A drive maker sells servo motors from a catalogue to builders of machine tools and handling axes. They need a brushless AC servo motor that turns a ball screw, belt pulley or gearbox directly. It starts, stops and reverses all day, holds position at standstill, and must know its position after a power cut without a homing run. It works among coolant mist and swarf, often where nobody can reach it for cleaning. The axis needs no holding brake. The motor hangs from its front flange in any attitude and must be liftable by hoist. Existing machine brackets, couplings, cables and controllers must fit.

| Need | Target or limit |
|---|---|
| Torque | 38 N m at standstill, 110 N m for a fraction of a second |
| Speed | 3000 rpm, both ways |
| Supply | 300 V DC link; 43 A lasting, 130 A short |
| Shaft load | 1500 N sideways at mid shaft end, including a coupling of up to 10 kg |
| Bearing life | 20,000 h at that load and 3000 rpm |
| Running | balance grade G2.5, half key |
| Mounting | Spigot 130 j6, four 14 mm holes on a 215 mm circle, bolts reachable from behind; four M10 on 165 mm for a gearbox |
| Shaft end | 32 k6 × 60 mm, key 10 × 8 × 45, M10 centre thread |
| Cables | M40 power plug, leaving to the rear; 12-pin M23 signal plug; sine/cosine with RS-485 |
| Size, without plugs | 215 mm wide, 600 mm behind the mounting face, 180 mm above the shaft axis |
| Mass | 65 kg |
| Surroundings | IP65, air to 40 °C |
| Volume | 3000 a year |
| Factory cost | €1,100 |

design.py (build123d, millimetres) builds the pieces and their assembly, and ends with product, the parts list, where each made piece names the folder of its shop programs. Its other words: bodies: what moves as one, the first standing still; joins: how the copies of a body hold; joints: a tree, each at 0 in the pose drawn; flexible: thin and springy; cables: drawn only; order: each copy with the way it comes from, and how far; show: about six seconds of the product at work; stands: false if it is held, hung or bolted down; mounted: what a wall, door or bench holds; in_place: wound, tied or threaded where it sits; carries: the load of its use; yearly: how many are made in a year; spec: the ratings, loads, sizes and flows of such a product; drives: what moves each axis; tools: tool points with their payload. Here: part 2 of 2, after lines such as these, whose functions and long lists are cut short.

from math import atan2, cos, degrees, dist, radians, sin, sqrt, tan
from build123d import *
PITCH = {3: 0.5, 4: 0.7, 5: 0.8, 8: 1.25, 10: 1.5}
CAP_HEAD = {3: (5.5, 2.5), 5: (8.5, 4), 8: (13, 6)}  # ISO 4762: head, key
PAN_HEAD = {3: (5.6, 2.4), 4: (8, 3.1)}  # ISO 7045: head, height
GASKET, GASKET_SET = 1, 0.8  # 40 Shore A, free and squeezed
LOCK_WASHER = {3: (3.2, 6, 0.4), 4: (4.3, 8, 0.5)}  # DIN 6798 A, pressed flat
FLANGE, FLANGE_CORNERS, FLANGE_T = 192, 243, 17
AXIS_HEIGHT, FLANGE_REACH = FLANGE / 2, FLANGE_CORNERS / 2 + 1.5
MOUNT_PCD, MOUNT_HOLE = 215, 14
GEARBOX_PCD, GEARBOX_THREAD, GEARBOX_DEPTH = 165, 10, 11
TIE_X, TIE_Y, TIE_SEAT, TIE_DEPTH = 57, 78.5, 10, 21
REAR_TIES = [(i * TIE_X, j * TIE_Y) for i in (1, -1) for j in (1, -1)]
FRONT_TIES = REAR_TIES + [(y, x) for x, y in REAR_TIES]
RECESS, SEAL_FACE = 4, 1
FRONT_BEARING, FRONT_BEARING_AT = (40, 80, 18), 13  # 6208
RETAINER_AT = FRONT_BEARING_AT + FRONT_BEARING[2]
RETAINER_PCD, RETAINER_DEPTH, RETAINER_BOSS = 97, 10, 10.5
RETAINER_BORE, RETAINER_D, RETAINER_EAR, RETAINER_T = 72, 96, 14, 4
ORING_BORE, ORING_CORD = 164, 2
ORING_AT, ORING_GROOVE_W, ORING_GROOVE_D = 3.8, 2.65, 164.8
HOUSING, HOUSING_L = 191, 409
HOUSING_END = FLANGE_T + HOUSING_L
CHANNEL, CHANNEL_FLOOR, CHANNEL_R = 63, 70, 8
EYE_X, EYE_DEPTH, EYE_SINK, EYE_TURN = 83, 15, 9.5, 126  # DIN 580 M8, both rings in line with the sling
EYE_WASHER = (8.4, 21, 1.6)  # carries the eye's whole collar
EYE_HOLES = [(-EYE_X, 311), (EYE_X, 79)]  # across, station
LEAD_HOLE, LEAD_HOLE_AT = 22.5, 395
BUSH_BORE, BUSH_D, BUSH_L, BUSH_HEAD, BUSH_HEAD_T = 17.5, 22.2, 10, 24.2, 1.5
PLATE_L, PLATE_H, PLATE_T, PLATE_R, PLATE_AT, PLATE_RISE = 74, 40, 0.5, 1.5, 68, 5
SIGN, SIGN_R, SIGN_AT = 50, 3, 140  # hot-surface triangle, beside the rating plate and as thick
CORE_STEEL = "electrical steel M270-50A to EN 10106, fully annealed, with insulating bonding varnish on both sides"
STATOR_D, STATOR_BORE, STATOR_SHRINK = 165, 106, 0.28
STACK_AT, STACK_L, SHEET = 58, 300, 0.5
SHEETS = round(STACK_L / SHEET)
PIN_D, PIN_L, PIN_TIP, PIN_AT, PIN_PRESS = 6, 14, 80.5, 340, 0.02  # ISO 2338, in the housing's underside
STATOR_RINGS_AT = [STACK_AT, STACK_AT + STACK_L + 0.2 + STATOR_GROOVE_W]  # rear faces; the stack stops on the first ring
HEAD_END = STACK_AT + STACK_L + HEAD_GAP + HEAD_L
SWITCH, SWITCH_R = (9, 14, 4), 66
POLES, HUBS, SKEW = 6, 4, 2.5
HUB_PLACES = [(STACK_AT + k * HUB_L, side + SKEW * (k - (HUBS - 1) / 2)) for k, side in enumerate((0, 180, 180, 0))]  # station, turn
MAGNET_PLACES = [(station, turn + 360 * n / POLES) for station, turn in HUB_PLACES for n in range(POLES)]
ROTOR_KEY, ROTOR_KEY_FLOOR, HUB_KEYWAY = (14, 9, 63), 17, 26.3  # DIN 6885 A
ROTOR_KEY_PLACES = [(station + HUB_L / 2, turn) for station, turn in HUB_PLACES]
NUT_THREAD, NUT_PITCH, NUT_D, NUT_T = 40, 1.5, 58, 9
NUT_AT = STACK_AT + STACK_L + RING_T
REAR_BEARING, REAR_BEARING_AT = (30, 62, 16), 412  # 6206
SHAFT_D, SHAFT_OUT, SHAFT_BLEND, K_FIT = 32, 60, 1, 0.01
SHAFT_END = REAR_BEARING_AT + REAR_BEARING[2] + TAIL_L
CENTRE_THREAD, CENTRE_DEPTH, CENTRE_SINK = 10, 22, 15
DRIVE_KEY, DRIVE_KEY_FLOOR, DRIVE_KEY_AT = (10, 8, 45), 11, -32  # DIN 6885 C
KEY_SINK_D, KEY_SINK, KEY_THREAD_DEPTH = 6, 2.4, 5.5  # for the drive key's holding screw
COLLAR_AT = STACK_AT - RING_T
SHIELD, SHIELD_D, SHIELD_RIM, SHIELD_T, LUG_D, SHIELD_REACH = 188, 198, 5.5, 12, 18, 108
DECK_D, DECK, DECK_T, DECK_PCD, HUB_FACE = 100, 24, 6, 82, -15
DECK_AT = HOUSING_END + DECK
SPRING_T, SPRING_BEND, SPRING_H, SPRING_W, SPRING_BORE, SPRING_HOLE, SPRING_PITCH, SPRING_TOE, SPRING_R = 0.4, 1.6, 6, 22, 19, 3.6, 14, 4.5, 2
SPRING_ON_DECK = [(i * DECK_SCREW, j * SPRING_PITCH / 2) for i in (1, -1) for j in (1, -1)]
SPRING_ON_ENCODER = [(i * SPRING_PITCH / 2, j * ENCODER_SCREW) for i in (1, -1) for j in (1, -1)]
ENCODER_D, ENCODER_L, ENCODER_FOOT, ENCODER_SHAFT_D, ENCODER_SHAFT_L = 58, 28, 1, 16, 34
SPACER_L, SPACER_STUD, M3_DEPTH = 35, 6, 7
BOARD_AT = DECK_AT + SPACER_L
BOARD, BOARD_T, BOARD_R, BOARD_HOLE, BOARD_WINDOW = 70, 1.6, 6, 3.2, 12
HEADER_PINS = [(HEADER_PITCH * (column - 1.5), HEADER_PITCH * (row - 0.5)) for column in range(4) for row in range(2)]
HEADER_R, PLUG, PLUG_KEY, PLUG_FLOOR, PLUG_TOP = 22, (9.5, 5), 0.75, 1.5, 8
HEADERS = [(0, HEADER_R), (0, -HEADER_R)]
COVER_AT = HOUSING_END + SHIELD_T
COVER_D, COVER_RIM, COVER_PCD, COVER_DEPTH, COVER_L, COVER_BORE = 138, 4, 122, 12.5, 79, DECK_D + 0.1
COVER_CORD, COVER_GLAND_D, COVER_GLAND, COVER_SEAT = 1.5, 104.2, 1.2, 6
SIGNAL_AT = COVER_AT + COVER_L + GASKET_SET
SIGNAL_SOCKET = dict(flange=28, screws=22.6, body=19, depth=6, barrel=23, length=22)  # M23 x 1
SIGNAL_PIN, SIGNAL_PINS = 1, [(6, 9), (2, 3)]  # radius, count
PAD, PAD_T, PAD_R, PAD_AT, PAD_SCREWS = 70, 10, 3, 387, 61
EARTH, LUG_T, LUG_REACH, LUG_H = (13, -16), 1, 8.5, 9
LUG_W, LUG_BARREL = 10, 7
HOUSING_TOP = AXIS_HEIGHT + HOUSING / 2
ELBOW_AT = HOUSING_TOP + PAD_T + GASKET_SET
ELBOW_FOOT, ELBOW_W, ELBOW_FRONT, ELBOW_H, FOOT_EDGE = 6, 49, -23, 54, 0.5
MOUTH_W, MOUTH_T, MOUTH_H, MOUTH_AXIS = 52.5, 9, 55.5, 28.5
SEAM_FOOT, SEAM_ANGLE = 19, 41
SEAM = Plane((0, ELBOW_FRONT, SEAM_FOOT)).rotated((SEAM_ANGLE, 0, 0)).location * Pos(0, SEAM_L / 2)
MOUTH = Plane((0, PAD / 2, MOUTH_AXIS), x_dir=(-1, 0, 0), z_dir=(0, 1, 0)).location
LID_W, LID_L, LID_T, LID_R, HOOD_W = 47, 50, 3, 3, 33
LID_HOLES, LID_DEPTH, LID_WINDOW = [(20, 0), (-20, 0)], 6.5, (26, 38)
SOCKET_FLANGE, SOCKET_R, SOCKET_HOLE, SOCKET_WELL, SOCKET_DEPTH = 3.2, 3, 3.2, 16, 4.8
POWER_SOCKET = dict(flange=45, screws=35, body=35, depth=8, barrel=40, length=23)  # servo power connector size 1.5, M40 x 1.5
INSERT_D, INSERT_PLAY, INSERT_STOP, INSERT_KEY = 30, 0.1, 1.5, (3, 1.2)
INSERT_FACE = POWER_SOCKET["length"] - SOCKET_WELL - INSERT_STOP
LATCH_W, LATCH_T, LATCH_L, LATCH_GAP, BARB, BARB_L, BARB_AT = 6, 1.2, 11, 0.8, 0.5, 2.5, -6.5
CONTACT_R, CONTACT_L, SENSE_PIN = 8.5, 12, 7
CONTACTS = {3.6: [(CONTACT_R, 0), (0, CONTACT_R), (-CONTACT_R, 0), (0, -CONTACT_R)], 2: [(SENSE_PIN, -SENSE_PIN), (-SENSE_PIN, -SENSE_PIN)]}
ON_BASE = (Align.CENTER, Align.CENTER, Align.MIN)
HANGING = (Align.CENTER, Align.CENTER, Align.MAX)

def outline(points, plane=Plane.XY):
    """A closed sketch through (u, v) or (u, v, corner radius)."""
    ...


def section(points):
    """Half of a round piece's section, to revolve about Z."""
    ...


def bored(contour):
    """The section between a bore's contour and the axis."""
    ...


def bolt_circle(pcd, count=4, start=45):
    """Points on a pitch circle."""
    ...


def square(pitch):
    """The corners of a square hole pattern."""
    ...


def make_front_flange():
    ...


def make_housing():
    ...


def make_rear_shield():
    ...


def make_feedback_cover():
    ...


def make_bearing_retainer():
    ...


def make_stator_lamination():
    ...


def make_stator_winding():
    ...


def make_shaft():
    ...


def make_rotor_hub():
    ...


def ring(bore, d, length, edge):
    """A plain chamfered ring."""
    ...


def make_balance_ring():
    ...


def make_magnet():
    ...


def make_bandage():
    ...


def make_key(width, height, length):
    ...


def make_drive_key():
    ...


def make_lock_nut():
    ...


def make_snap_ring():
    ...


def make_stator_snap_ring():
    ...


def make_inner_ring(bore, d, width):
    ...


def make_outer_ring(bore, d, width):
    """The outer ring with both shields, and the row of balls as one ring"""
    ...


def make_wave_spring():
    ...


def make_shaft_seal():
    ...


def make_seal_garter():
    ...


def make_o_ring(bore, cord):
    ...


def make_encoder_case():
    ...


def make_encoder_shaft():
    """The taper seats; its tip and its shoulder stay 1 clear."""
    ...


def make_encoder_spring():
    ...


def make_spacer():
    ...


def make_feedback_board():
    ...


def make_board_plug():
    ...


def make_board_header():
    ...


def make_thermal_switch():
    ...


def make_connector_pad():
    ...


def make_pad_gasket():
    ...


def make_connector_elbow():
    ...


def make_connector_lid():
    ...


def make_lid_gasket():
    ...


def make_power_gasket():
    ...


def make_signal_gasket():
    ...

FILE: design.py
def make_rating_plate():
    with BuildPart() as plate:
        with BuildSketch():
            RectangleRounded(PLATE_L, PLATE_H, PLATE_R)
        extrude(amount=PLATE_T)
    return plate.part


def make_warning_sign():
    """A triangle with its point up"""
    half, rise = SIGN / 2, SIGN / 2 * sin(radians(60))
    with BuildPart() as sign:
        extrude(outline([(-half, -rise, SIGN_R), (half, -rise, SIGN_R), (0, rise, SIGN_R)]), PLATE_T, dir=(0, 0, 1))
    return sign.part


def receptacle_shell(flange, screws, body, depth, barrel, length):
    """A keyed round shell with a square flange on z = 0; its coupling thread is left plain"""
    with BuildPart() as shell:
        with BuildSketch():
            RectangleRounded(flange, flange, SOCKET_R)
        extrude(amount=SOCKET_FLANGE)
        Cylinder(barrel / 2, length, align=ON_BASE)
        chamfer(shell.edges().sort_by(Axis.Z)[-1], 1)
        Cylinder(body / 2, depth, align=HANGING)
        chamfer(shell.edges().sort_by(Axis.Z)[0], 0.5)
        with Locations((0, 0, length)):
            Hole(barrel / 2 - 2, SOCKET_WELL)
        with Locations((0, barrel / 2 - 2, length - SOCKET_WELL)):
            Box(2, 2, SOCKET_WELL - 2, align=ON_BASE)
        with Locations(square(screws)):
            Hole(SOCKET_HOLE / 2)
    return shell.part


def make_feedback_receptacle():
    with BuildPart() as receptacle:
        add(receptacle_shell(**SIGNAL_SOCKET))
        for radius, count in SIGNAL_PINS:
            with Locations((0, 0, SIGNAL_SOCKET["length"] - SOCKET_WELL)), PolarLocations(radius, count):
                Cylinder(SIGNAL_PIN / 2, CONTACT_L, align=ON_BASE)
    return receptacle.part


def make_power_receptacle():
    r, back = INSERT_D / 2, -POWER_SOCKET["depth"]
    with BuildPart() as shell:
        add(receptacle_shell(**POWER_SOCKET))
        # The insert's seat: lead-in, shoulder, a groove for its latches, and a key
        revolve(bored([(r + 0.5, back), (r, back + 0.5), (r, INSERT_FACE)]), Axis.Z, mode=Mode.SUBTRACT)
        Hole(r - INSERT_STOP)
        with Locations((0, 0, BARB_AT)):
            Cylinder(r + BARB + INSERT_PLAY, BARB_L + 0.5, align=ON_BASE, mode=Mode.SUBTRACT)
        with Locations((0, r)):
            Box(INSERT_KEY[0], 2 * INSERT_KEY[1], INSERT_FACE, align=ON_BASE)
    return shell.part


def make_power_insert():
    """The keyed plug on the motor's six leads, which latches into the receptacle's shell"""
    r, back = (INSERT_D - INSERT_PLAY) / 2, -POWER_SOCKET["depth"]
    with BuildPart() as insert:
        # Two barbs, each on an arm that is slit free
        revolve(section([(r - 0.5, BARB_AT), (INSERT_D / 2 + BARB, BARB_AT), (r, BARB_AT + BARB_L), (r - 0.5, BARB_AT + BARB_L)]), Axis.Z)
        Box(2 * INSERT_D, LATCH_W, INSERT_D, mode=Mode.INTERSECT)
        revolve(bored([(r, back), (r, INSERT_FACE - 0.5), (r - 0.5, INSERT_FACE)]), Axis.Z)
        with BuildSketch(Plane.XY.offset(back)), PolarLocations(r, 2):
            Rectangle(2 * (LATCH_T + LATCH_GAP), LATCH_W + 2 * LATCH_GAP)
            with Locations((LATCH_GAP, 0)):
                Rectangle(2 * (LATCH_T + LATCH_GAP), LATCH_W, mode=Mode.SUBTRACT)
        extrude(amount=LATCH_L, mode=Mode.SUBTRACT)
        with Locations((0, r)):
            Box(INSERT_KEY[0] + 2 * INSERT_PLAY, 2 * (INSERT_KEY[1] + INSERT_PLAY), INSERT_D, mode=Mode.SUBTRACT)
        for d, places in CONTACTS.items():
            with Locations((0, 0, INSERT_FACE)), Locations(places):
                Cylinder(d / 2, CONTACT_L, align=ON_BASE)
    return insert.part


def make_lifting_eye():
    with BuildPart() as eye:
        revolve(section([(0, -13), (3.4, -13), (4, -12.4), (4, 0), (10, 0), (10, 3), (5, 7), (0, 7)]), Axis.Z)
        with Locations((0, 0, 18)):
            Torus(14, 3.95, rotation=(90, 0, 0))
    return eye.part


def make_earth_lug():
    with BuildPart() as lug:
        with BuildSketch(), Locations((0, LUG_REACH / 2)):
            SlotCenterToCenter(LUG_REACH, LUG_W, rotation=90)
        extrude(amount=LUG_T)
        Hole(4.3 / 2)
        with Locations((0, LUG_REACH)):
            Cylinder(LUG_BARREL / 2, LUG_H, align=ON_BASE)
    return lug.part


def make_lead_bush():
    i, o, head = BUSH_BORE / 2, BUSH_D / 2, BUSH_HEAD / 2
    with BuildPart() as bush:
        revolve(section([(i, -BUSH_L, 1), (o, -BUSH_L, 0.5), (o, 0), (head, 0), (head, BUSH_HEAD_T, 0.5), (i, BUSH_HEAD_T, 1.5)]), Axis.Z)
    return bush.part


def make_stator_pin():
    with BuildPart() as pin:
        Cylinder(PIN_D / 2, PIN_L, align=ON_BASE)
        chamfer(pin.edges().filter_by(GeomType.CIRCLE), 0.6)
    return pin.part


def make_cap_screw(d, length):
    head, key = CAP_HEAD[d]
    with BuildPart() as screw:
        revolve(section([(0, -length), (d / 2 - 0.4, -length), (d / 2, 0.4 - length), (d / 2, 0), (head / 2, 0), (head / 2, 0.9 * d), (0.45 * head, d), (0, d)]), Axis.Z)
        with BuildSketch(Plane.XY.offset(d)):
            RegularPolygon(key / 2, 6, major_radius=False)
        extrude(amount=-0.55 * d, mode=Mode.SUBTRACT)
    return screw.part


def make_pan_screw(d, length):
    head, height = PAN_HEAD[d]
    with BuildPart() as screw:
        revolve(section([(0, -length), (d / 2 - 0.4, -length), (d / 2, 0.4 - length), (d / 2, 0), (head / 2, 0), (head / 2, height, 0.55 * height), (0, height)]), Axis.Z)
        with BuildSketch(Plane.XY.offset(height)):
            Rectangle(d, d / 4)
            Rectangle(d / 4, d)
        extrude(amount=-0.6 * height, mode=Mode.SUBTRACT)
    return screw.part


def at(station, x=0, y=0, turn=0):
    """The place of a round piece at a station, shifted and turned in its own frame."""
    return Plane((0, station, AXIS_HEIGHT), x_dir=(-1, 0, 0), z_dir=(0, 1, 0)).location * Pos(x, y) * Rot(0, 0, turn)


if __name__ == "__main__":
    flipped = Rot(180, 0, 0)
    pad = Pos(0, PAD_AT, HOUSING_TOP)
    elbow = Pos(0, PAD_AT, ELBOW_AT)
    squeezed = Pos(0, 0, (GASKET_SET - GASKET) / 2)
    lamination, hub, magnet, balance_ring = make_stator_lamination(), make_rotor_hub(), make_magnet(), make_balance_ring()
    stator_ring, eye, eye_washer = make_stator_snap_ring(), make_lifting_eye(), ring(*EYE_WASHER, 0.1)
    o_ring, spacer, header, plug = make_o_ring(ORING_BORE, ORING_CORD), make_spacer(), make_board_header(), make_board_plug()
    rotor_key, m3_washer, m4_washer = make_key(*ROTOR_KEY), ring(*LOCK_WASHER[3], 0.1), ring(*LOCK_WASHER[4], 0.1)
    m8x25, m5x12, m3x6, m4x25, m3x8 = make_cap_screw(8, 25), make_cap_screw(5, 12), make_cap_screw(3, 6), make_pan_screw(4, 25), make_pan_screw(3, 8)
    assembly = Compound(children=[
        at(FLANGE_T) * make_housing(),  # Housing-1
        at(0) * make_front_flange(),  # Front flange-1
        at(HOUSING_END) * make_rear_shield(),  # Rear shield-1
        *[at(TIE_SEAT, x, y) * flipped * m8x25 for x, y in FRONT_TIES],  # Flange screw
        *[at(HOUSING_END + SHIELD_T, x, y) * m8x25 for x, y in REAR_TIES],  # Shield screw
        *[at(station) * o_ring for station in (FLANGE_T + ORING_AT, HOUSING_END - ORING_AT)],  # Shield O-ring
        *[at(STACK_AT + k * SHEET) * lamination for k in range(SHEETS)],  # Stator lamination
        *[at(station) * stator_ring for station in STATOR_RINGS_AT],  # Stator snap ring
        at(PIN_AT, 0, -PIN_TIP) * Rot(90, 0, 0) * make_stator_pin(),  # Stator pin-1
        at(STACK_AT) * make_stator_winding(),  # Stator winding-1
        at(HEAD_END, 0, -SWITCH_R, 90) * make_thermal_switch(),  # Thermal switch-1
        at(0) * make_shaft(),  # Shaft-1
        at(DRIVE_KEY_AT, 0, -DRIVE_KEY_FLOOR) * make_drive_key(),  # Drive key-1
        at(DRIVE_KEY_AT, 0, KEY_SINK - DRIVE_KEY_FLOOR - DRIVE_KEY[1]) * Rot(90, 0, 0) * make_pan_screw(3, 10),  # Key screw-1
        *[at(station, turn=turn) * Pos(0, -ROTOR_KEY_FLOOR) * rotor_key for station, turn in ROTOR_KEY_PLACES],  # Rotor key
        *[at(station, turn=turn - 90) * hub for station, turn in HUB_PLACES],  # Rotor hub
        *[at(station, turn=turn) * magnet for station, turn in MAGNET_PLACES],  # Magnet
        at(STACK_AT) * make_bandage(),  # Bandage-1
        *[at(station) * balance_ring for station in (COLLAR_AT, STACK_AT + STACK_L)],  # Balance ring
        at(NUT_AT) * make_lock_nut(),  # Lock nut-1
        at(FRONT_BEARING_AT) * make_inner_ring(*FRONT_BEARING),  # Front bearing inner ring-1
        at(FRONT_BEARING_AT) * make_outer_ring(*FRONT_BEARING),  # Front bearing outer ring-1
        at(FRONT_BEARING_AT) * make_snap_ring(),  # Snap ring-1
        at(RETAINER_AT) * make_bearing_retainer(),  # Bearing retainer-1
        *[at(RETAINER_AT + RETAINER_T, x, y) * m5x12 for x, y in bolt_circle(RETAINER_PCD, 4, 0)],  # Retainer screw
        at(SEAL_FACE) * make_shaft_seal(),  # Shaft seal-1
        at(SEAL_FACE) * make_seal_garter(),  # Seal garter-1
        at(REAR_BEARING_AT) * make_inner_ring(*REAR_BEARING),  # Rear bearing inner ring-1
        at(REAR_BEARING_AT) * make_outer_ring(*REAR_BEARING),  # Rear bearing outer ring-1
        at(REAR_BEARING_AT + REAR_BEARING[2]) * make_wave_spring(),  # Wave spring-1
        at(DECK_AT + SPRING_T) * make_encoder_case(),  # Encoder case-1
        at(SHAFT_END) * make_encoder_shaft(),  # Encoder shaft-1
        at(SHAFT_END + ENCODER_SHAFT_L) * make_cap_screw(5, 50),  # Encoder screw-1
        at(DECK_AT) * make_encoder_spring(),  # Encoder spring-1
        *[at(DECK_AT, x, y) * flipped * m3x6 for x, y in SPRING_ON_ENCODER],  # Feedback screw
        *[at(DECK_AT + SPRING_T, x, y) * m3x6 for x, y in SPRING_ON_DECK],  # Feedback screw
        *[at(BOARD_AT + BOARD_T, x, y) * m3x6 for x, y in bolt_circle(DECK_PCD)],  # Feedback screw
        *[at(DECK_AT, x, y) * spacer for x, y in bolt_circle(DECK_PCD)],  # Spacer
        at(BOARD_AT) * make_feedback_board(),  # Feedback board-1
        *[at(BOARD_AT + BOARD_T, x, y) * header for x, y in HEADERS],  # Board header
        *[at(BOARD_AT + BOARD_T, x, y) * plug for x, y in HEADERS],  # Board plug
        at(COVER_AT + COVER_GLAND / 2) * make_o_ring(DECK_D, COVER_CORD),  # Cover O-ring-1
        at(COVER_AT) * make_feedback_cover(),  # Feedback cover-1
        *[at(COVER_AT + COVER_RIM, x, y) * m5x12 for x, y in bolt_circle(COVER_PCD)],  # Cover screw
        at(COVER_AT + COVER_L) * squeezed * make_signal_gasket(),  # Signal gasket-1
        at(SIGNAL_AT) * make_feedback_receptacle(),  # Feedback receptacle-1
        *[at(SIGNAL_AT + SOCKET_FLANGE, x, y) * m3x8 for x, y in square(SIGNAL_SOCKET["screws"])],  # Connector screw
        Pos(0, LEAD_HOLE_AT, HOUSING_TOP) * make_lead_bush(),  # Lead bush-1
        pad * Pos(*EARTH) * make_earth_lug(),  # Earth lug-1
        pad * Pos(*EARTH, LUG_T) * m4_washer,  # Earth lock washer-1
        pad * Pos(*EARTH, LUG_T + LOCK_WASHER[4][2]) * make_pan_screw(4, 8),  # Earth screw-1
        pad * make_connector_pad(),  # Connector pad-1
        pad * Pos(0, 0, PAD_T) * squeezed * make_pad_gasket(),  # Pad gasket-1
        elbow * make_connector_elbow(),  # Connector elbow-1
        *[elbow * Pos(x, y, ELBOW_FOOT) * m4_washer for x, y in square(PAD_SCREWS)],  # Elbow lock washer
        *[elbow * Pos(x, y, ELBOW_FOOT + LOCK_WASHER[4][2]) * m4x25 for x, y in square(PAD_SCREWS)],  # Elbow screw
        elbow * MOUTH * squeezed * make_power_gasket(),  # Power gasket-1
        elbow * MOUTH * Pos(0, 0, GASKET_SET) * make_power_receptacle(),  # Power receptacle-1
        elbow * MOUTH * Pos(0, 0, GASKET_SET) * make_power_insert(),  # Power insert-1
        *[elbow * MOUTH * Pos(x, y, GASKET_SET + SOCKET_FLANGE) * m3x8 for x, y in square(POWER_SOCKET["screws"])],  # Connector screw
        elbow * SEAM * squeezed * make_lid_gasket(),  # Lid gasket-1
        elbow * SEAM * Pos(0, 0, GASKET_SET) * make_connector_lid(),  # Connector lid-1
        *[elbow * SEAM * Pos(x, y, GASKET_SET + LID_T) * m3_washer for x, y in LID_HOLES],  # Lid lock washer
        *[elbow * SEAM * Pos(x, y, GASKET_SET + LID_T + LOCK_WASHER[3][2]) * m3x8 for x, y in LID_HOLES],  # Connector screw
        *[Pos(*place, AXIS_HEIGHT + CHANNEL) * eye_washer for place in EYE_HOLES],  # Eye washer
        *[Location((*place, AXIS_HEIGHT + CHANNEL + EYE_WASHER[2]), (0, 0, EYE_TURN)) * eye for place in EYE_HOLES],  # Lifting eye
        Pos(HOUSING / 2, PLATE_AT, AXIS_HEIGHT + PLATE_RISE) * Plane.YZ.location * make_rating_plate(),  # Rating plate-1
        Pos(HOUSING / 2, SIGN_AT, AXIS_HEIGHT + PLATE_RISE) * Plane.YZ.location * make_warning_sign(),  # Warning sign-1
    ])


def copies(piece, last, first=1):
    """The names of a run of copies."""
    return [f"{piece}-{n}" for n in range(first, last + 1)]


def put(what, way, travel):
    """One step of the assembly."""
    return {"put": [what] if isinstance(what, str) else what, "from": way, "travel": travel}


def thread(male, d, start, end, pitch=None):
    """A thread of a piece, in the piece's own frame."""
    return {"male": male, "d": d, "pitch": pitch or PITCH[d], "from": start, "to": end}


def cable(d, colour, *points):
    """A lead on the frame through (across, station, height above the axis, direction)."""
    return {"d": d, "finish": f"{colour} rubber", "through": [["frame", [x, y, AXIS_HEIGHT + z], way] for x, y, z, way in points]}


def outward(turn):
    """The direction of a round piece's X, when the piece is turned by that angle."""
    return [-cos(radians(turn)), 0, sin(radians(turn))]


def round_the_head(side, station, across):
    """A lead's way up one side of the rear winding head, and through the bush."""
    angles = [radians(a) for a in (120, 85, 50, 12 + abs(across))]
    arc = [(side * LOOP_R * sin(a), station, LOOP_R * cos(a), [-side * cos(a), 0, sin(a)]) for a in angles]
    return [*arc, (across, station, STATOR_D / 2 - 4, UP), (across, station, HOUSING / 2 + BUSH_HEAD_T, UP)]


FRONT, REAR, UP, DOWN, RIGHT = [0, -1, 0], [0, 1, 0], [0, 0, 1], [0, 0, -1], [1, 0, 0]
OFF_SEAM = [0, -sin(radians(SEAM_ANGLE)), cos(radians(SEAM_ANGLE))]
POWER_PINS = PAD_AT + PAD / 2 + GASKET_SET - POWER_SOCKET["depth"]
POWER_AXIS = ELBOW_AT + MOUTH_AXIS - AXIS_HEIGHT
LEAD_D, LOOP_R = 5.4, 64  # 10 mm2, 180 C
LEADS_AT = [HEAD_END + 2.8, HEAD_END + 8.3, HEAD_END + 12]
PLUG_AT = BOARD_AT + BOARD_T + PLUG_TOP
LOOP_AT = PLUG_AT - 24
CORE_COLOURS = ["red", "blue", "white", "brown", "pink", "black", "grey", "violet"]  # supply, ground, sine pair, cosine pair, RS-485 pair
CORES = [(-x, z, 1.2 * (3.5 - k), colour) for k, ((x, z), colour) in enumerate(zip(HEADER_PINS, CORE_COLOURS))]  # place on the plug, place in the lead
FRONT_BEARING_NAME = "deep groove ball bearing 6208-2Z, 40 x 80 x 18"
REAR_BEARING_NAME = "deep groove ball bearing 6206-2Z, 30 x 62 x 16"
ENCODER_NAME = "multiturn absolute sin/cos encoder, Hiperface (RS-485) with data memory, 58 mm, taper shaft 1:10, 8 V 0.6 W, to 115 C"
SEAL_NAME = "radial shaft seal DIN 3760 A 38x52x7 FKM"
BLACK = "#232126 paint"

product = {
    "name": "AC servo motor",
    "yearly": 3000,
    "pieces": {
        "Housing": {"folder": "housing", "material": "aluminium 6063-T6", "finish": BLACK},
        "Front flange": {"folder": "front_flange", "material": "aluminium A380", "finish": "aluminium"},
        "Rear shield": {"folder": "rear_shield", "material": "aluminium A380", "finish": BLACK},
        "Feedback cover": {"folder": "feedback_cover", "material": "aluminium A380", "finish": BLACK},
        "Connector elbow": {"folder": "connector_elbow", "material": "aluminium A380", "finish": BLACK},
        "Connector lid": {"folder": "connector_lid", "material": "aluminium A380", "finish": BLACK},
        "Connector pad": {"folder": "connector_pad", "material": "aluminium 6061-T6", "finish": BLACK},
        "Stator lamination": {"folder": "stator_lamination", "material": "electrical steel M400-50A", "coil": CORE_STEEL, "finish": "steel"},
        "Shaft": {"folder": "shaft", "material": "steel C45", "finish": "steel"},
        "Rotor hub": {"folder": "rotor_hub", "material": "structural steel S355", "finish": "steel"},
        "Balance ring": {"folder": "balance_ring", "material": "stainless steel 303", "finish": "stainless steel"},
        "Bearing retainer": {"folder": "bearing_retainer", "material": "structural steel S355", "finish": "zinc steel"},
        "Encoder spring": {"folder": "encoder_spring", "material": "stainless spring steel 301", "finish": "stainless steel"},
        "Rating plate": {"folder": "rating_plate", "material": "aluminium 5052-H32", "finish": "aluminium"},
        "Feedback board": {"folder": "feedback_board", "material": "FR4", "finish": "green plastic"},
        "Pad gasket": {"folder": "pad_gasket", "material": "rubber NBR", "finish": "black rubber"},
        "Lid gasket": {"folder": "lid_gasket", "material": "rubber NBR", "finish": "black rubber"},
        "Power gasket": {"folder": "power_gasket", "material": "rubber NBR", "finish": "black rubber"},
        "Signal gasket": {"folder": "signal_gasket", "material": "rubber NBR", "finish": "black rubber"},
        "Stator winding": {"bought": "enamelled copper wire 1.25 mm class F with slot paper, three-phase motor winding 43 A", "material": "copper", "finish": "copper", "grams": 5000},
        "Thermal switch": {"bought": "bimetal thermal cut-out switch 155 C, 250 V 2.5 A", "finish": "white plastic", "grams": 2},
        "Magnet": {"bought": "NdFeB N35UH arc magnet R47 x 4.5 x 74.5, 50 degrees, unmagnetised", "finish": "nickel", "grams": 108},
        "Bandage": {"bought": "resin glass-fibre banding tape 0.25 x 20", "finish": "#c9b46a plastic", "grams": 90},
        "Drive key": {"bought": "parallel key DIN 6885 C 10x8x45", "material": "steel C45", "finish": "steel"},
        "Rotor key": {"bought": "parallel key DIN 6885 A 14x9x63", "material": "steel C45", "finish": "steel"},
        "Lock nut": {"bought": "self-locking slotted nut M40x1.5, 58 x 9", "material": "steel C45", "finish": "steel",
                     "threads": [thread(False, NUT_THREAD, [0, 0, 0], [0, 0, NUT_T], NUT_PITCH)]},
        "Snap ring": {"bought": "snap ring (circlip without lugs) SW 40", "material": "spring steel", "finish": "blackened steel", "flexible": True},
        "Stator snap ring": {"bought": "snap ring for bores (circlip without lugs) SB 165", "material": "spring steel", "finish": "blackened steel", "flexible": True},
        "Stator pin": {"bought": f"ISO2338 {PIN_D}x{PIN_L}"},
        "Front bearing inner ring": {"bought": FRONT_BEARING_NAME, "finish": "steel", "grams": 120},
        "Front bearing outer ring": {"bought": FRONT_BEARING_NAME, "finish": "steel", "grams": 250},
        "Rear bearing inner ring": {"bought": REAR_BEARING_NAME, "finish": "steel", "grams": 65},
        "Rear bearing outer ring": {"bought": REAR_BEARING_NAME, "finish": "steel", "grams": 135},
        "Wave spring": {"bought": "wave washer for a 62 bearing, 51 x 61, free height 5, 200 N at 3", "material": "spring steel", "finish": "blackened steel", "grams": 5},
        "Shaft seal": {"bought": SEAL_NAME, "material": "rubber FKM", "finish": "#5a3228 rubber", "grams": 13},
        "Seal garter": {"bought": SEAL_NAME, "finish": "stainless steel", "grams": 1},
        "Shield O-ring": {"bought": f"ORING {ORING_BORE}x{ORING_CORD}", "material": "rubber FKM"},
        "Cover O-ring": {"bought": f"ORING {DECK_D}x{COVER_CORD}", "material": "rubber FKM"},
        "Encoder case": {"bought": ENCODER_NAME, "finish": "aluminium", "grams": 170,
                         "threads": [thread(False, 3, [x, y, 0], [x, y, M3_DEPTH]) for x, y in SPRING_ON_ENCODER]},
        "Encoder shaft": {"bought": ENCODER_NAME, "finish": "steel", "grams": 50},
        "Spacer": {"bought": "hexagon spacer M3 x 35, male and female", "material": "brass C360", "finish": "brass",
                   "threads": [thread(True, 3, [0, 0, 0], [0, 0, -SPACER_STUD]), thread(False, 3, [0, 0, SPACER_L], [0, 0, SPACER_L - M3_DEPTH])]},
        "Board header": {"bought": "Harwin Datamate L-Tek 2 x 4 keyed connector, header, 3 A, to 125 C", "finish": "black plastic", "grams": 0.5},
        "Board plug": {"bought": "Harwin Datamate L-Tek 2 x 4 keyed connector, crimp plug, 3 A, to 125 C", "finish": "black plastic", "grams": 0.5},
        "Power receptacle": {"bought": "flanged shell of a servo power socket M40 x 1.5, IP67", "finish": "nickel", "grams": 120},
        "Power insert": {"bought": "keyed plug insert of a servo power socket M40, 3 + PE + 2 crimp contacts, 630 V 75 A, to 130 C", "material": "PA6-GF30 V0",
                         "finish": "black plastic", "grams": 40},
        "Feedback receptacle": {"bought": "flanged signal socket M23, 12 pins, 7 A, IP67", "finish": "nickel", "grams": 35},
        "Earth lug": {"bought": "angled ring terminal M4, 10 mm2", "material": "copper", "finish": "tin", "grams": 4},
        "Lead bush": {"bought": "insulating cable bush (open grommet) 22.2 x 17.5, heat-stabilised nylon", "material": "PA6", "finish": "black plastic", "grams": 2},
        "Lifting eye": {"bought": "eye bolt DIN 580 M8", "material": "mild steel S235", "finish": "blackened steel", "grams": 60,
                        "threads": [thread(True, 8, [0, 0, 0], [0, 0, -13])]},
        "Earth lock washer": {"bought": "toothed lock washer DIN 6798 A 4.3", "material": "spring steel", "finish": "zinc steel"},
        "Elbow lock washer": {"bought": "toothed lock washer DIN 6798 A 4.3", "material": "spring steel", "finish": "blackened steel"},
        "Lid lock washer": {"bought": "toothed lock washer DIN 6798 A 3.2", "material": "spring steel", "finish": "blackened steel"},
        "Eye washer": {"bought": "plain washer BS 4320 C M8, 8.4 x 21 x 1.6", "material": "mild steel S235", "finish": "blackened steel"},
        "Warning sign": {"bought": "hot-surface warning sign ISO 7010 W017, triangle of 50, aluminium 0.5, self-adhesive, to 150 C", "finish": "#f5c400 paint", "grams": 1.4},
        "Flange screw": {"bought": "ISO4762 M8x25", "finish": "steel"},
        "Shield screw": {"bought": "ISO4762 M8x25"},
        "Retainer screw": {"bought": "ISO4762 M5x12"},
        "Cover screw": {"bought": "ISO4762 M5x12"},
        "Encoder screw": {"bought": "ISO4762 M5x50"},
        "Feedback screw": {"bought": "ISO4762 M3x6"},
        "Elbow screw": {"bought": "ISO7045 M4x25", "finish": "blackened steel"},
        "Key screw": {"bought": "ISO7045 M3x10"},
        "Earth screw": {"bought": "ISO7045 M4x8"},
        "Connector screw": {"bought": "ISO7045 M3x8", "finish": "blackened steel"},
    },
    "bodies": {
        "frame": ["Housing-1"],
        "rotor": ["Shaft-1", "Drive key-1", "Key screw-1", *copies("Rotor key", HUBS), *copies("Rotor hub", HUBS), *copies("Magnet", HUBS * POLES), "Bandage-1",
                  *copies("Balance ring", 2), "Lock nut-1", "Snap ring-1", "Front bearing inner ring-1", "Rear bearing inner ring-1", "Encoder shaft-1", "Encoder screw-1"],
    },
    "joins": [
        # The sheets are baked into one stack by their varnish
        *[[f"Stator lamination-{n + 1}", f"Stator lamination-{n}", "glue"] for n in range(1, SHEETS)],
        # Shrink fits
        *[[name, "Housing-1", "press"] for name in copies("Stator lamination", SHEETS)],
        *[[name, "Shaft-1", "press"] for name in copies("Rotor hub", HUBS) + copies("Balance ring", 2)],
        ["Stator pin-1", "Housing-1", "press"],
        ["Power insert-1", "Power receptacle-1", "snap"],
        # Resin binds the winding to every sheet, and the bandage to every magnet
        ["Stator winding-1", "Stator lamination-1", "glue"],
        ["Bandage-1", "Magnet-1", "glue"],
        ["Thermal switch-1", "Stator winding-1", "glue"],
        *[[f"Magnet-{k + 1}", f"Rotor hub-{k // POLES + 1}", "glue"] for k in range(HUBS * POLES)],
        ["Front bearing inner ring-1", "Shaft-1", "press"],
        ["Rear bearing inner ring-1", "Shaft-1", "press"],
        ["Shaft seal-1", "Front flange-1", "press"],
        *[[name, "Feedback board-1", "solder"] for name in copies("Board header", 2)],
        *[[f"Board plug-{n}", f"Board header-{n}", "press"] for n in (1, 2)],
        ["Rating plate-1", "Housing-1", "glue"],
        ["Warning sign-1", "Housing-1", "glue"],
        ["Lead bush-1", "Housing-1", "glue"],
        # Flange sealant on bare metal; the elbow's screws clamp the joint
        ["Connector pad-1", "Housing-1", "glue"],
        # Medium threadlocker, which hand tools undo
        *[[name, "Shaft-1", "glue"] for name in ("Key screw-1", "Encoder screw-1")],
        *[[name, "Front flange-1", "glue"] for name in copies("Retainer screw", 4)],
        *[[name, "Encoder case-1", "glue"] for name in copies("Feedback screw", 4)],
        *[[name, "Rear shield-1", "glue"] for name in copies("Feedback screw", 8, 5) + copies("Spacer", 4) + copies("Cover screw", 4)],
        *[[screw, spacer, "glue"] for screw, spacer in zip(copies("Feedback screw", 12, 9), copies("Spacer", 4))],
        *[[name, "Feedback cover-1", "glue"] for name in copies("Connector screw", 4)],
        *[[name, "Connector elbow-1", "glue"] for name in copies("Connector screw", 8, 5)],
        *[[name, "Housing-1", "glue"] for name in copies("Flange screw", 8) + copies("Shield screw", 4)],
    ],
    "joints": [{"name": "shaft", "type": "hinge", "on": "frame", "moves": "rotor", "at": [0, FRONT_BEARING_AT + FRONT_BEARING[2] / 2, AXIS_HEIGHT], "axis": REAR}],
    # Warm, 43 A gives 38 N m, and 130 A gives 110 N m for a fraction of a second; 3000 rpm takes up to 117 of the link's 122 V a phase.
    # At 3000 rpm the core loses 11 W/kg, or 240 W, and the copper 130 W; at 6.3 W/K the housing runs 59 K over the air.
    "drives": [{"joint": "shaft", "by": ["Stator winding-1", "Magnet-1"], "rated": 38, "peak": 110, "speed": 18000, "brake": False}],
    "tools": [{"on": "Shaft-1", "at": [0, -SHAFT_OUT / 2, AXIS_HEIGHT], "payload_kg": 10}],
    # Supply rails, both from the drive controller in its cabinet, which fuses them, and where contactor and stop button cut the phases:
    #   U, V, W  inverter on a 300 V link, 43 A (61 A in one phase at standstill), 130 A peak -> 75 A contacts of the power insert
    #            -> three 10 mm2 leads -> stator winding, star point inside
    #   8 V      controller's feedback output, 0.15 A -> feedback receptacle -> 8-core lead -> board J1 -> polarity and surge guard
    #            -> J2 -> 8-core lead -> encoder, 7 to 12 V, 0.08 A
    # Encoder: the sine, cosine and RS-485 pairs run back through J2, J1 and the feedback receptacle to the controller's input.
    #   Over RS-485 the controller reads the absolute position, the motor's data and the encoder's temperature, and stops the motor at 110 C there.
    # Thermal switch: two leads -> power insert -> controller's temperature input.
    # Earth: power insert -> 10 mm2 lead -> ring lug under its own screw on bare metal of the housing.
    #   Pad, flange, shield and cover lie on bare metal; elbow and lid are bonded across their gaskets by screws with toothed washers.
    "cables": [
        # The power leads have 30 of slack, so that the insert draws out of the elbow. It lies in bows that are laced to the winding head.
        *[cable(LEAD_D, colour, (side * 42, HEAD_END, -48, [side, 0.4, 0.9]), *round_the_head(side, LEADS_AT[0], side * 3),
                (side * CONTACT_R, POWER_PINS, POWER_AXIS, REAR))
          for side, colour in ((-1, "brown"), (1, "grey"))],
        cable(LEAD_D, "black", (16, HEAD_END, -62, [1, 0.4, 0.3]), *round_the_head(1, LEADS_AT[1], 0), (0, LEADS_AT[1], POWER_AXIS - 25, UP),
              (0, POWER_PINS, POWER_AXIS - CONTACT_R, REAR)),
        # The earth lead's slack is a bow under the lid's hood
        cable(LEAD_D, "green", (EARTH[0], PAD_AT + EARTH[1] + LUG_REACH, HOUSING / 2 + LUG_H, UP), (6, PAD_AT - 13, POWER_AXIS - 4, [-0.25, 0, 1]),
              (0, PAD_AT + 4, POWER_AXIS + 13, REAR), (0, POWER_PINS, POWER_AXIS + CONTACT_R, REAR)),
        *[cable(1.5, "white", (side * 4, HEAD_END + SWITCH[2], -SWITCH_R, [side, 0.5, 0]), *round_the_head(side, LEADS_AT[2], side * 3),
                (side * SENSE_PIN, POWER_PINS, POWER_AXIS - SENSE_PIN, REAR))
          for side in (-1, 1)],
        # The receptacle's lead lies in a loop, so that the cover draws back far enough to reach its plug
        *[cable(1.1, colour, (pin, PLUG_AT, HEADER_R + row, REAR), (x, PLUG_AT + 7, 29, UP), (x, PLUG_AT, 37, FRONT), (x, LOOP_AT, 37, FRONT),
                (x, LOOP_AT - 4.5, 41.5, UP), (x, LOOP_AT, 46, REAR), (x, PLUG_AT, 46, REAR), (x, PLUG_AT + 11, 35, DOWN), (x, PLUG_AT + 11, 6, DOWN),
                (x, SIGNAL_AT - SIGNAL_SOCKET["depth"], 0, REAR))
          for pin, row, x, colour in CORES],
        *[cable(1.1, colour, (x, DECK_AT + 18, -sqrt((ENCODER_D / 2) ** 2 - x ** 2), DOWN), (x, DECK_AT + 29, -40, REAR), (x, PLUG_AT, -40, REAR),
                (x, PLUG_AT + 8.7, -31.3, UP), (pin, PLUG_AT, row - HEADER_R, FRONT))
          for pin, row, x, colour in CORES],
    ],
    "order": [
        {"put": ["Housing-1"]},
        put("Stator snap ring-1", FRONT, 50),
        put("Stator pin-1", DOWN, 20),
        {"group": "stator", "steps": [
            *[put(sheet, REAR, 5) for sheet in copies("Stator lamination", SHEETS)],
            {"put": ["Stator winding-1"], "in_place": "wound"},
            put("Thermal switch-1", REAR, 10)]},

        put("@stator", REAR, 410),
        put("Stator snap ring-2", REAR, 80),
        # The leads, with their contacts crimped on, go up through the bush from the open rear, and clip into the insert before pad and elbow go over it
        put("Lead bush-1", UP, 20),
        put("Earth lug-1", UP, 15),
        put("Earth lock washer-1", UP, 20),
        put("Earth screw-1", UP, 25),
        *[put(name, UP, 30) for name in ("Connector pad-1", "Pad gasket-1", "Connector elbow-1")],
        put(copies("Elbow lock washer", 4), UP, 60),
        put(copies("Elbow screw", 4), UP, 80),
        put("Power gasket-1", REAR, 15),
        # The insert is drawn out through the elbow's mouth and latched into its shell; then the slack is pulled back from inside and laced
        {"group": "socket", "steps": [{"put": ["Power receptacle-1"]}, put("Power insert-1", FRONT, 35)]},
        put("@socket", REAR, 25),
        put(copies("Connector screw", 8, 5), REAR, 35),
        put("Lid gasket-1", OFF_SEAM, 30),
        put("Connector lid-1", OFF_SEAM, 30),
        put(copies("Lid lock washer", 2), OFF_SEAM, 30),
        put(copies("Connector screw", 10, 9), OFF_SEAM, 35),
        {"group": "flange", "steps": [
            {"put": ["Front flange-1"]},
            put(["Front bearing inner ring-1", "Front bearing outer ring-1"], REAR, 30),
            put("Bearing retainer-1", REAR, 20),
            put(copies("Retainer screw", 4), REAR, 25),
            put("Shield O-ring-1", REAR, 30)]},
        {"group": "rotor", "steps": [
            {"put": ["Shaft-1"]},
            put("Balance ring-1", REAR, 390),
            *[step for n, (_, turn) in enumerate(HUB_PLACES, 1) for step in (put(f"Rotor key-{n}", outward(turn - 90), 50), put(f"Rotor hub-{n}", REAR, 390))],
            put("Balance ring-2", REAR, 90),
            put("Lock nut-1", REAR, 80),
            # The magnets are glued between the stops unmagnetised; once bandaged, the rotor is balanced, and its six poles are magnetised in one pulse
            *[put(f"Magnet-{n}", outward(turn), 20) for n, (_, turn) in enumerate(MAGNET_PLACES, 1)],
            {"put": ["Bandage-1"], "in_place": "wound"},
            put(["Rear bearing inner ring-1", "Rear bearing outer ring-1"], REAR, 30),
            put("@flange", FRONT, 110),
            put("Snap ring-1", FRONT, 80),
            put(["Shaft seal-1", "Seal garter-1"], FRONT, 80)]},
        {"group": "shield", "steps": [{"put": ["Rear shield-1"]}, put("Wave spring-1", FRONT, 30), put("Shield O-ring-2", FRONT, 30)]},
        put("@shield", REAR, 40),
        put(copies("Shield screw", 4), REAR, 40),
        # The rotor goes in upright, held at both ends against the magnets' pull: the press ram grips its drive end, and a mandrel that slides
        # in the shield's guide bore cups its tail, until the rear bearing and the flange's register have entered their seats
        put("@rotor", FRONT, 440),
        put(copies("Flange screw", 8), FRONT, 45),
        {"group": "encoder", "steps": [
            {"put": ["Encoder case-1", "Encoder shaft-1"]},
            put("Encoder spring-1", FRONT, 25),
            put(copies("Feedback screw", 4), FRONT, 25)]},
        put("@encoder", REAR, 30),
        put("Encoder screw-1", REAR, 60),
        put(copies("Feedback screw", 8, 5), REAR, 45),
        put(copies("Spacer", 4), REAR, 45),
        {"group": "board", "steps": [{"put": ["Feedback board-1"]}, put(copies("Board header", 2), REAR, 15)]},
        put("@board", REAR, 20),
        put(copies("Feedback screw", 12, 9), REAR, 20),
        put(copies("Board plug", 2), REAR, 15),
        put("Cover O-ring-1", REAR, 60),
        {"group": "cover", "steps": [
            {"put": ["Feedback cover-1"]},
            put("Signal gasket-1", REAR, 15),
            put("Feedback receptacle-1", REAR, 15),
            put(copies("Connector screw", 4), REAR, 35)]},
        put("@cover", REAR, 60),
        put(copies("Cover screw", 4), REAR, 90),
        put(copies("Eye washer", 2), UP, 50),
        put(copies("Lifting eye", 2), UP, 50),
        put("Rating plate-1", RIGHT, 10),
        put("Warning sign-1", RIGHT, 10),
        put("Drive key-1", DOWN, 15),
        put("Key screw-1", DOWN, 20),
    ],
    "show": [{"move": {"shaft": 90}, "seconds": 0.8}, {"move": {"shaft": 180}, "seconds": 0.8}, {"move": {"shaft": 900}, "seconds": 2.4, "steady": True},
             {"move": {"shaft": 0}, "seconds": 2}],
    "carries": [{"on": ["Shaft-1"], "newtons": 1500}],
    "stands": False,
    "mounted": ["Front flange-1"],
    "spec": {
        "grams": 59000,  # an estimate for this frame and length, without a brake
        "size": [FLANGE, None, None],
        "volts": 300,
        "ip": 65,
        "mates": [["Front flange-1", f"PCD {MOUNT_PCD}"], ["Front flange-1", f"PCD {GEARBOX_PCD}"], ["Shaft-1", f"M{CENTRE_THREAD}"]],
        "loads": [{"joint": "shaft", "newton_metres": 110}, {"on": "Shaft-1", "newtons": 1500, "way": DOWN, "at": [0, -SHAFT_OUT / 2, AXIS_HEIGHT]}],
    },
}
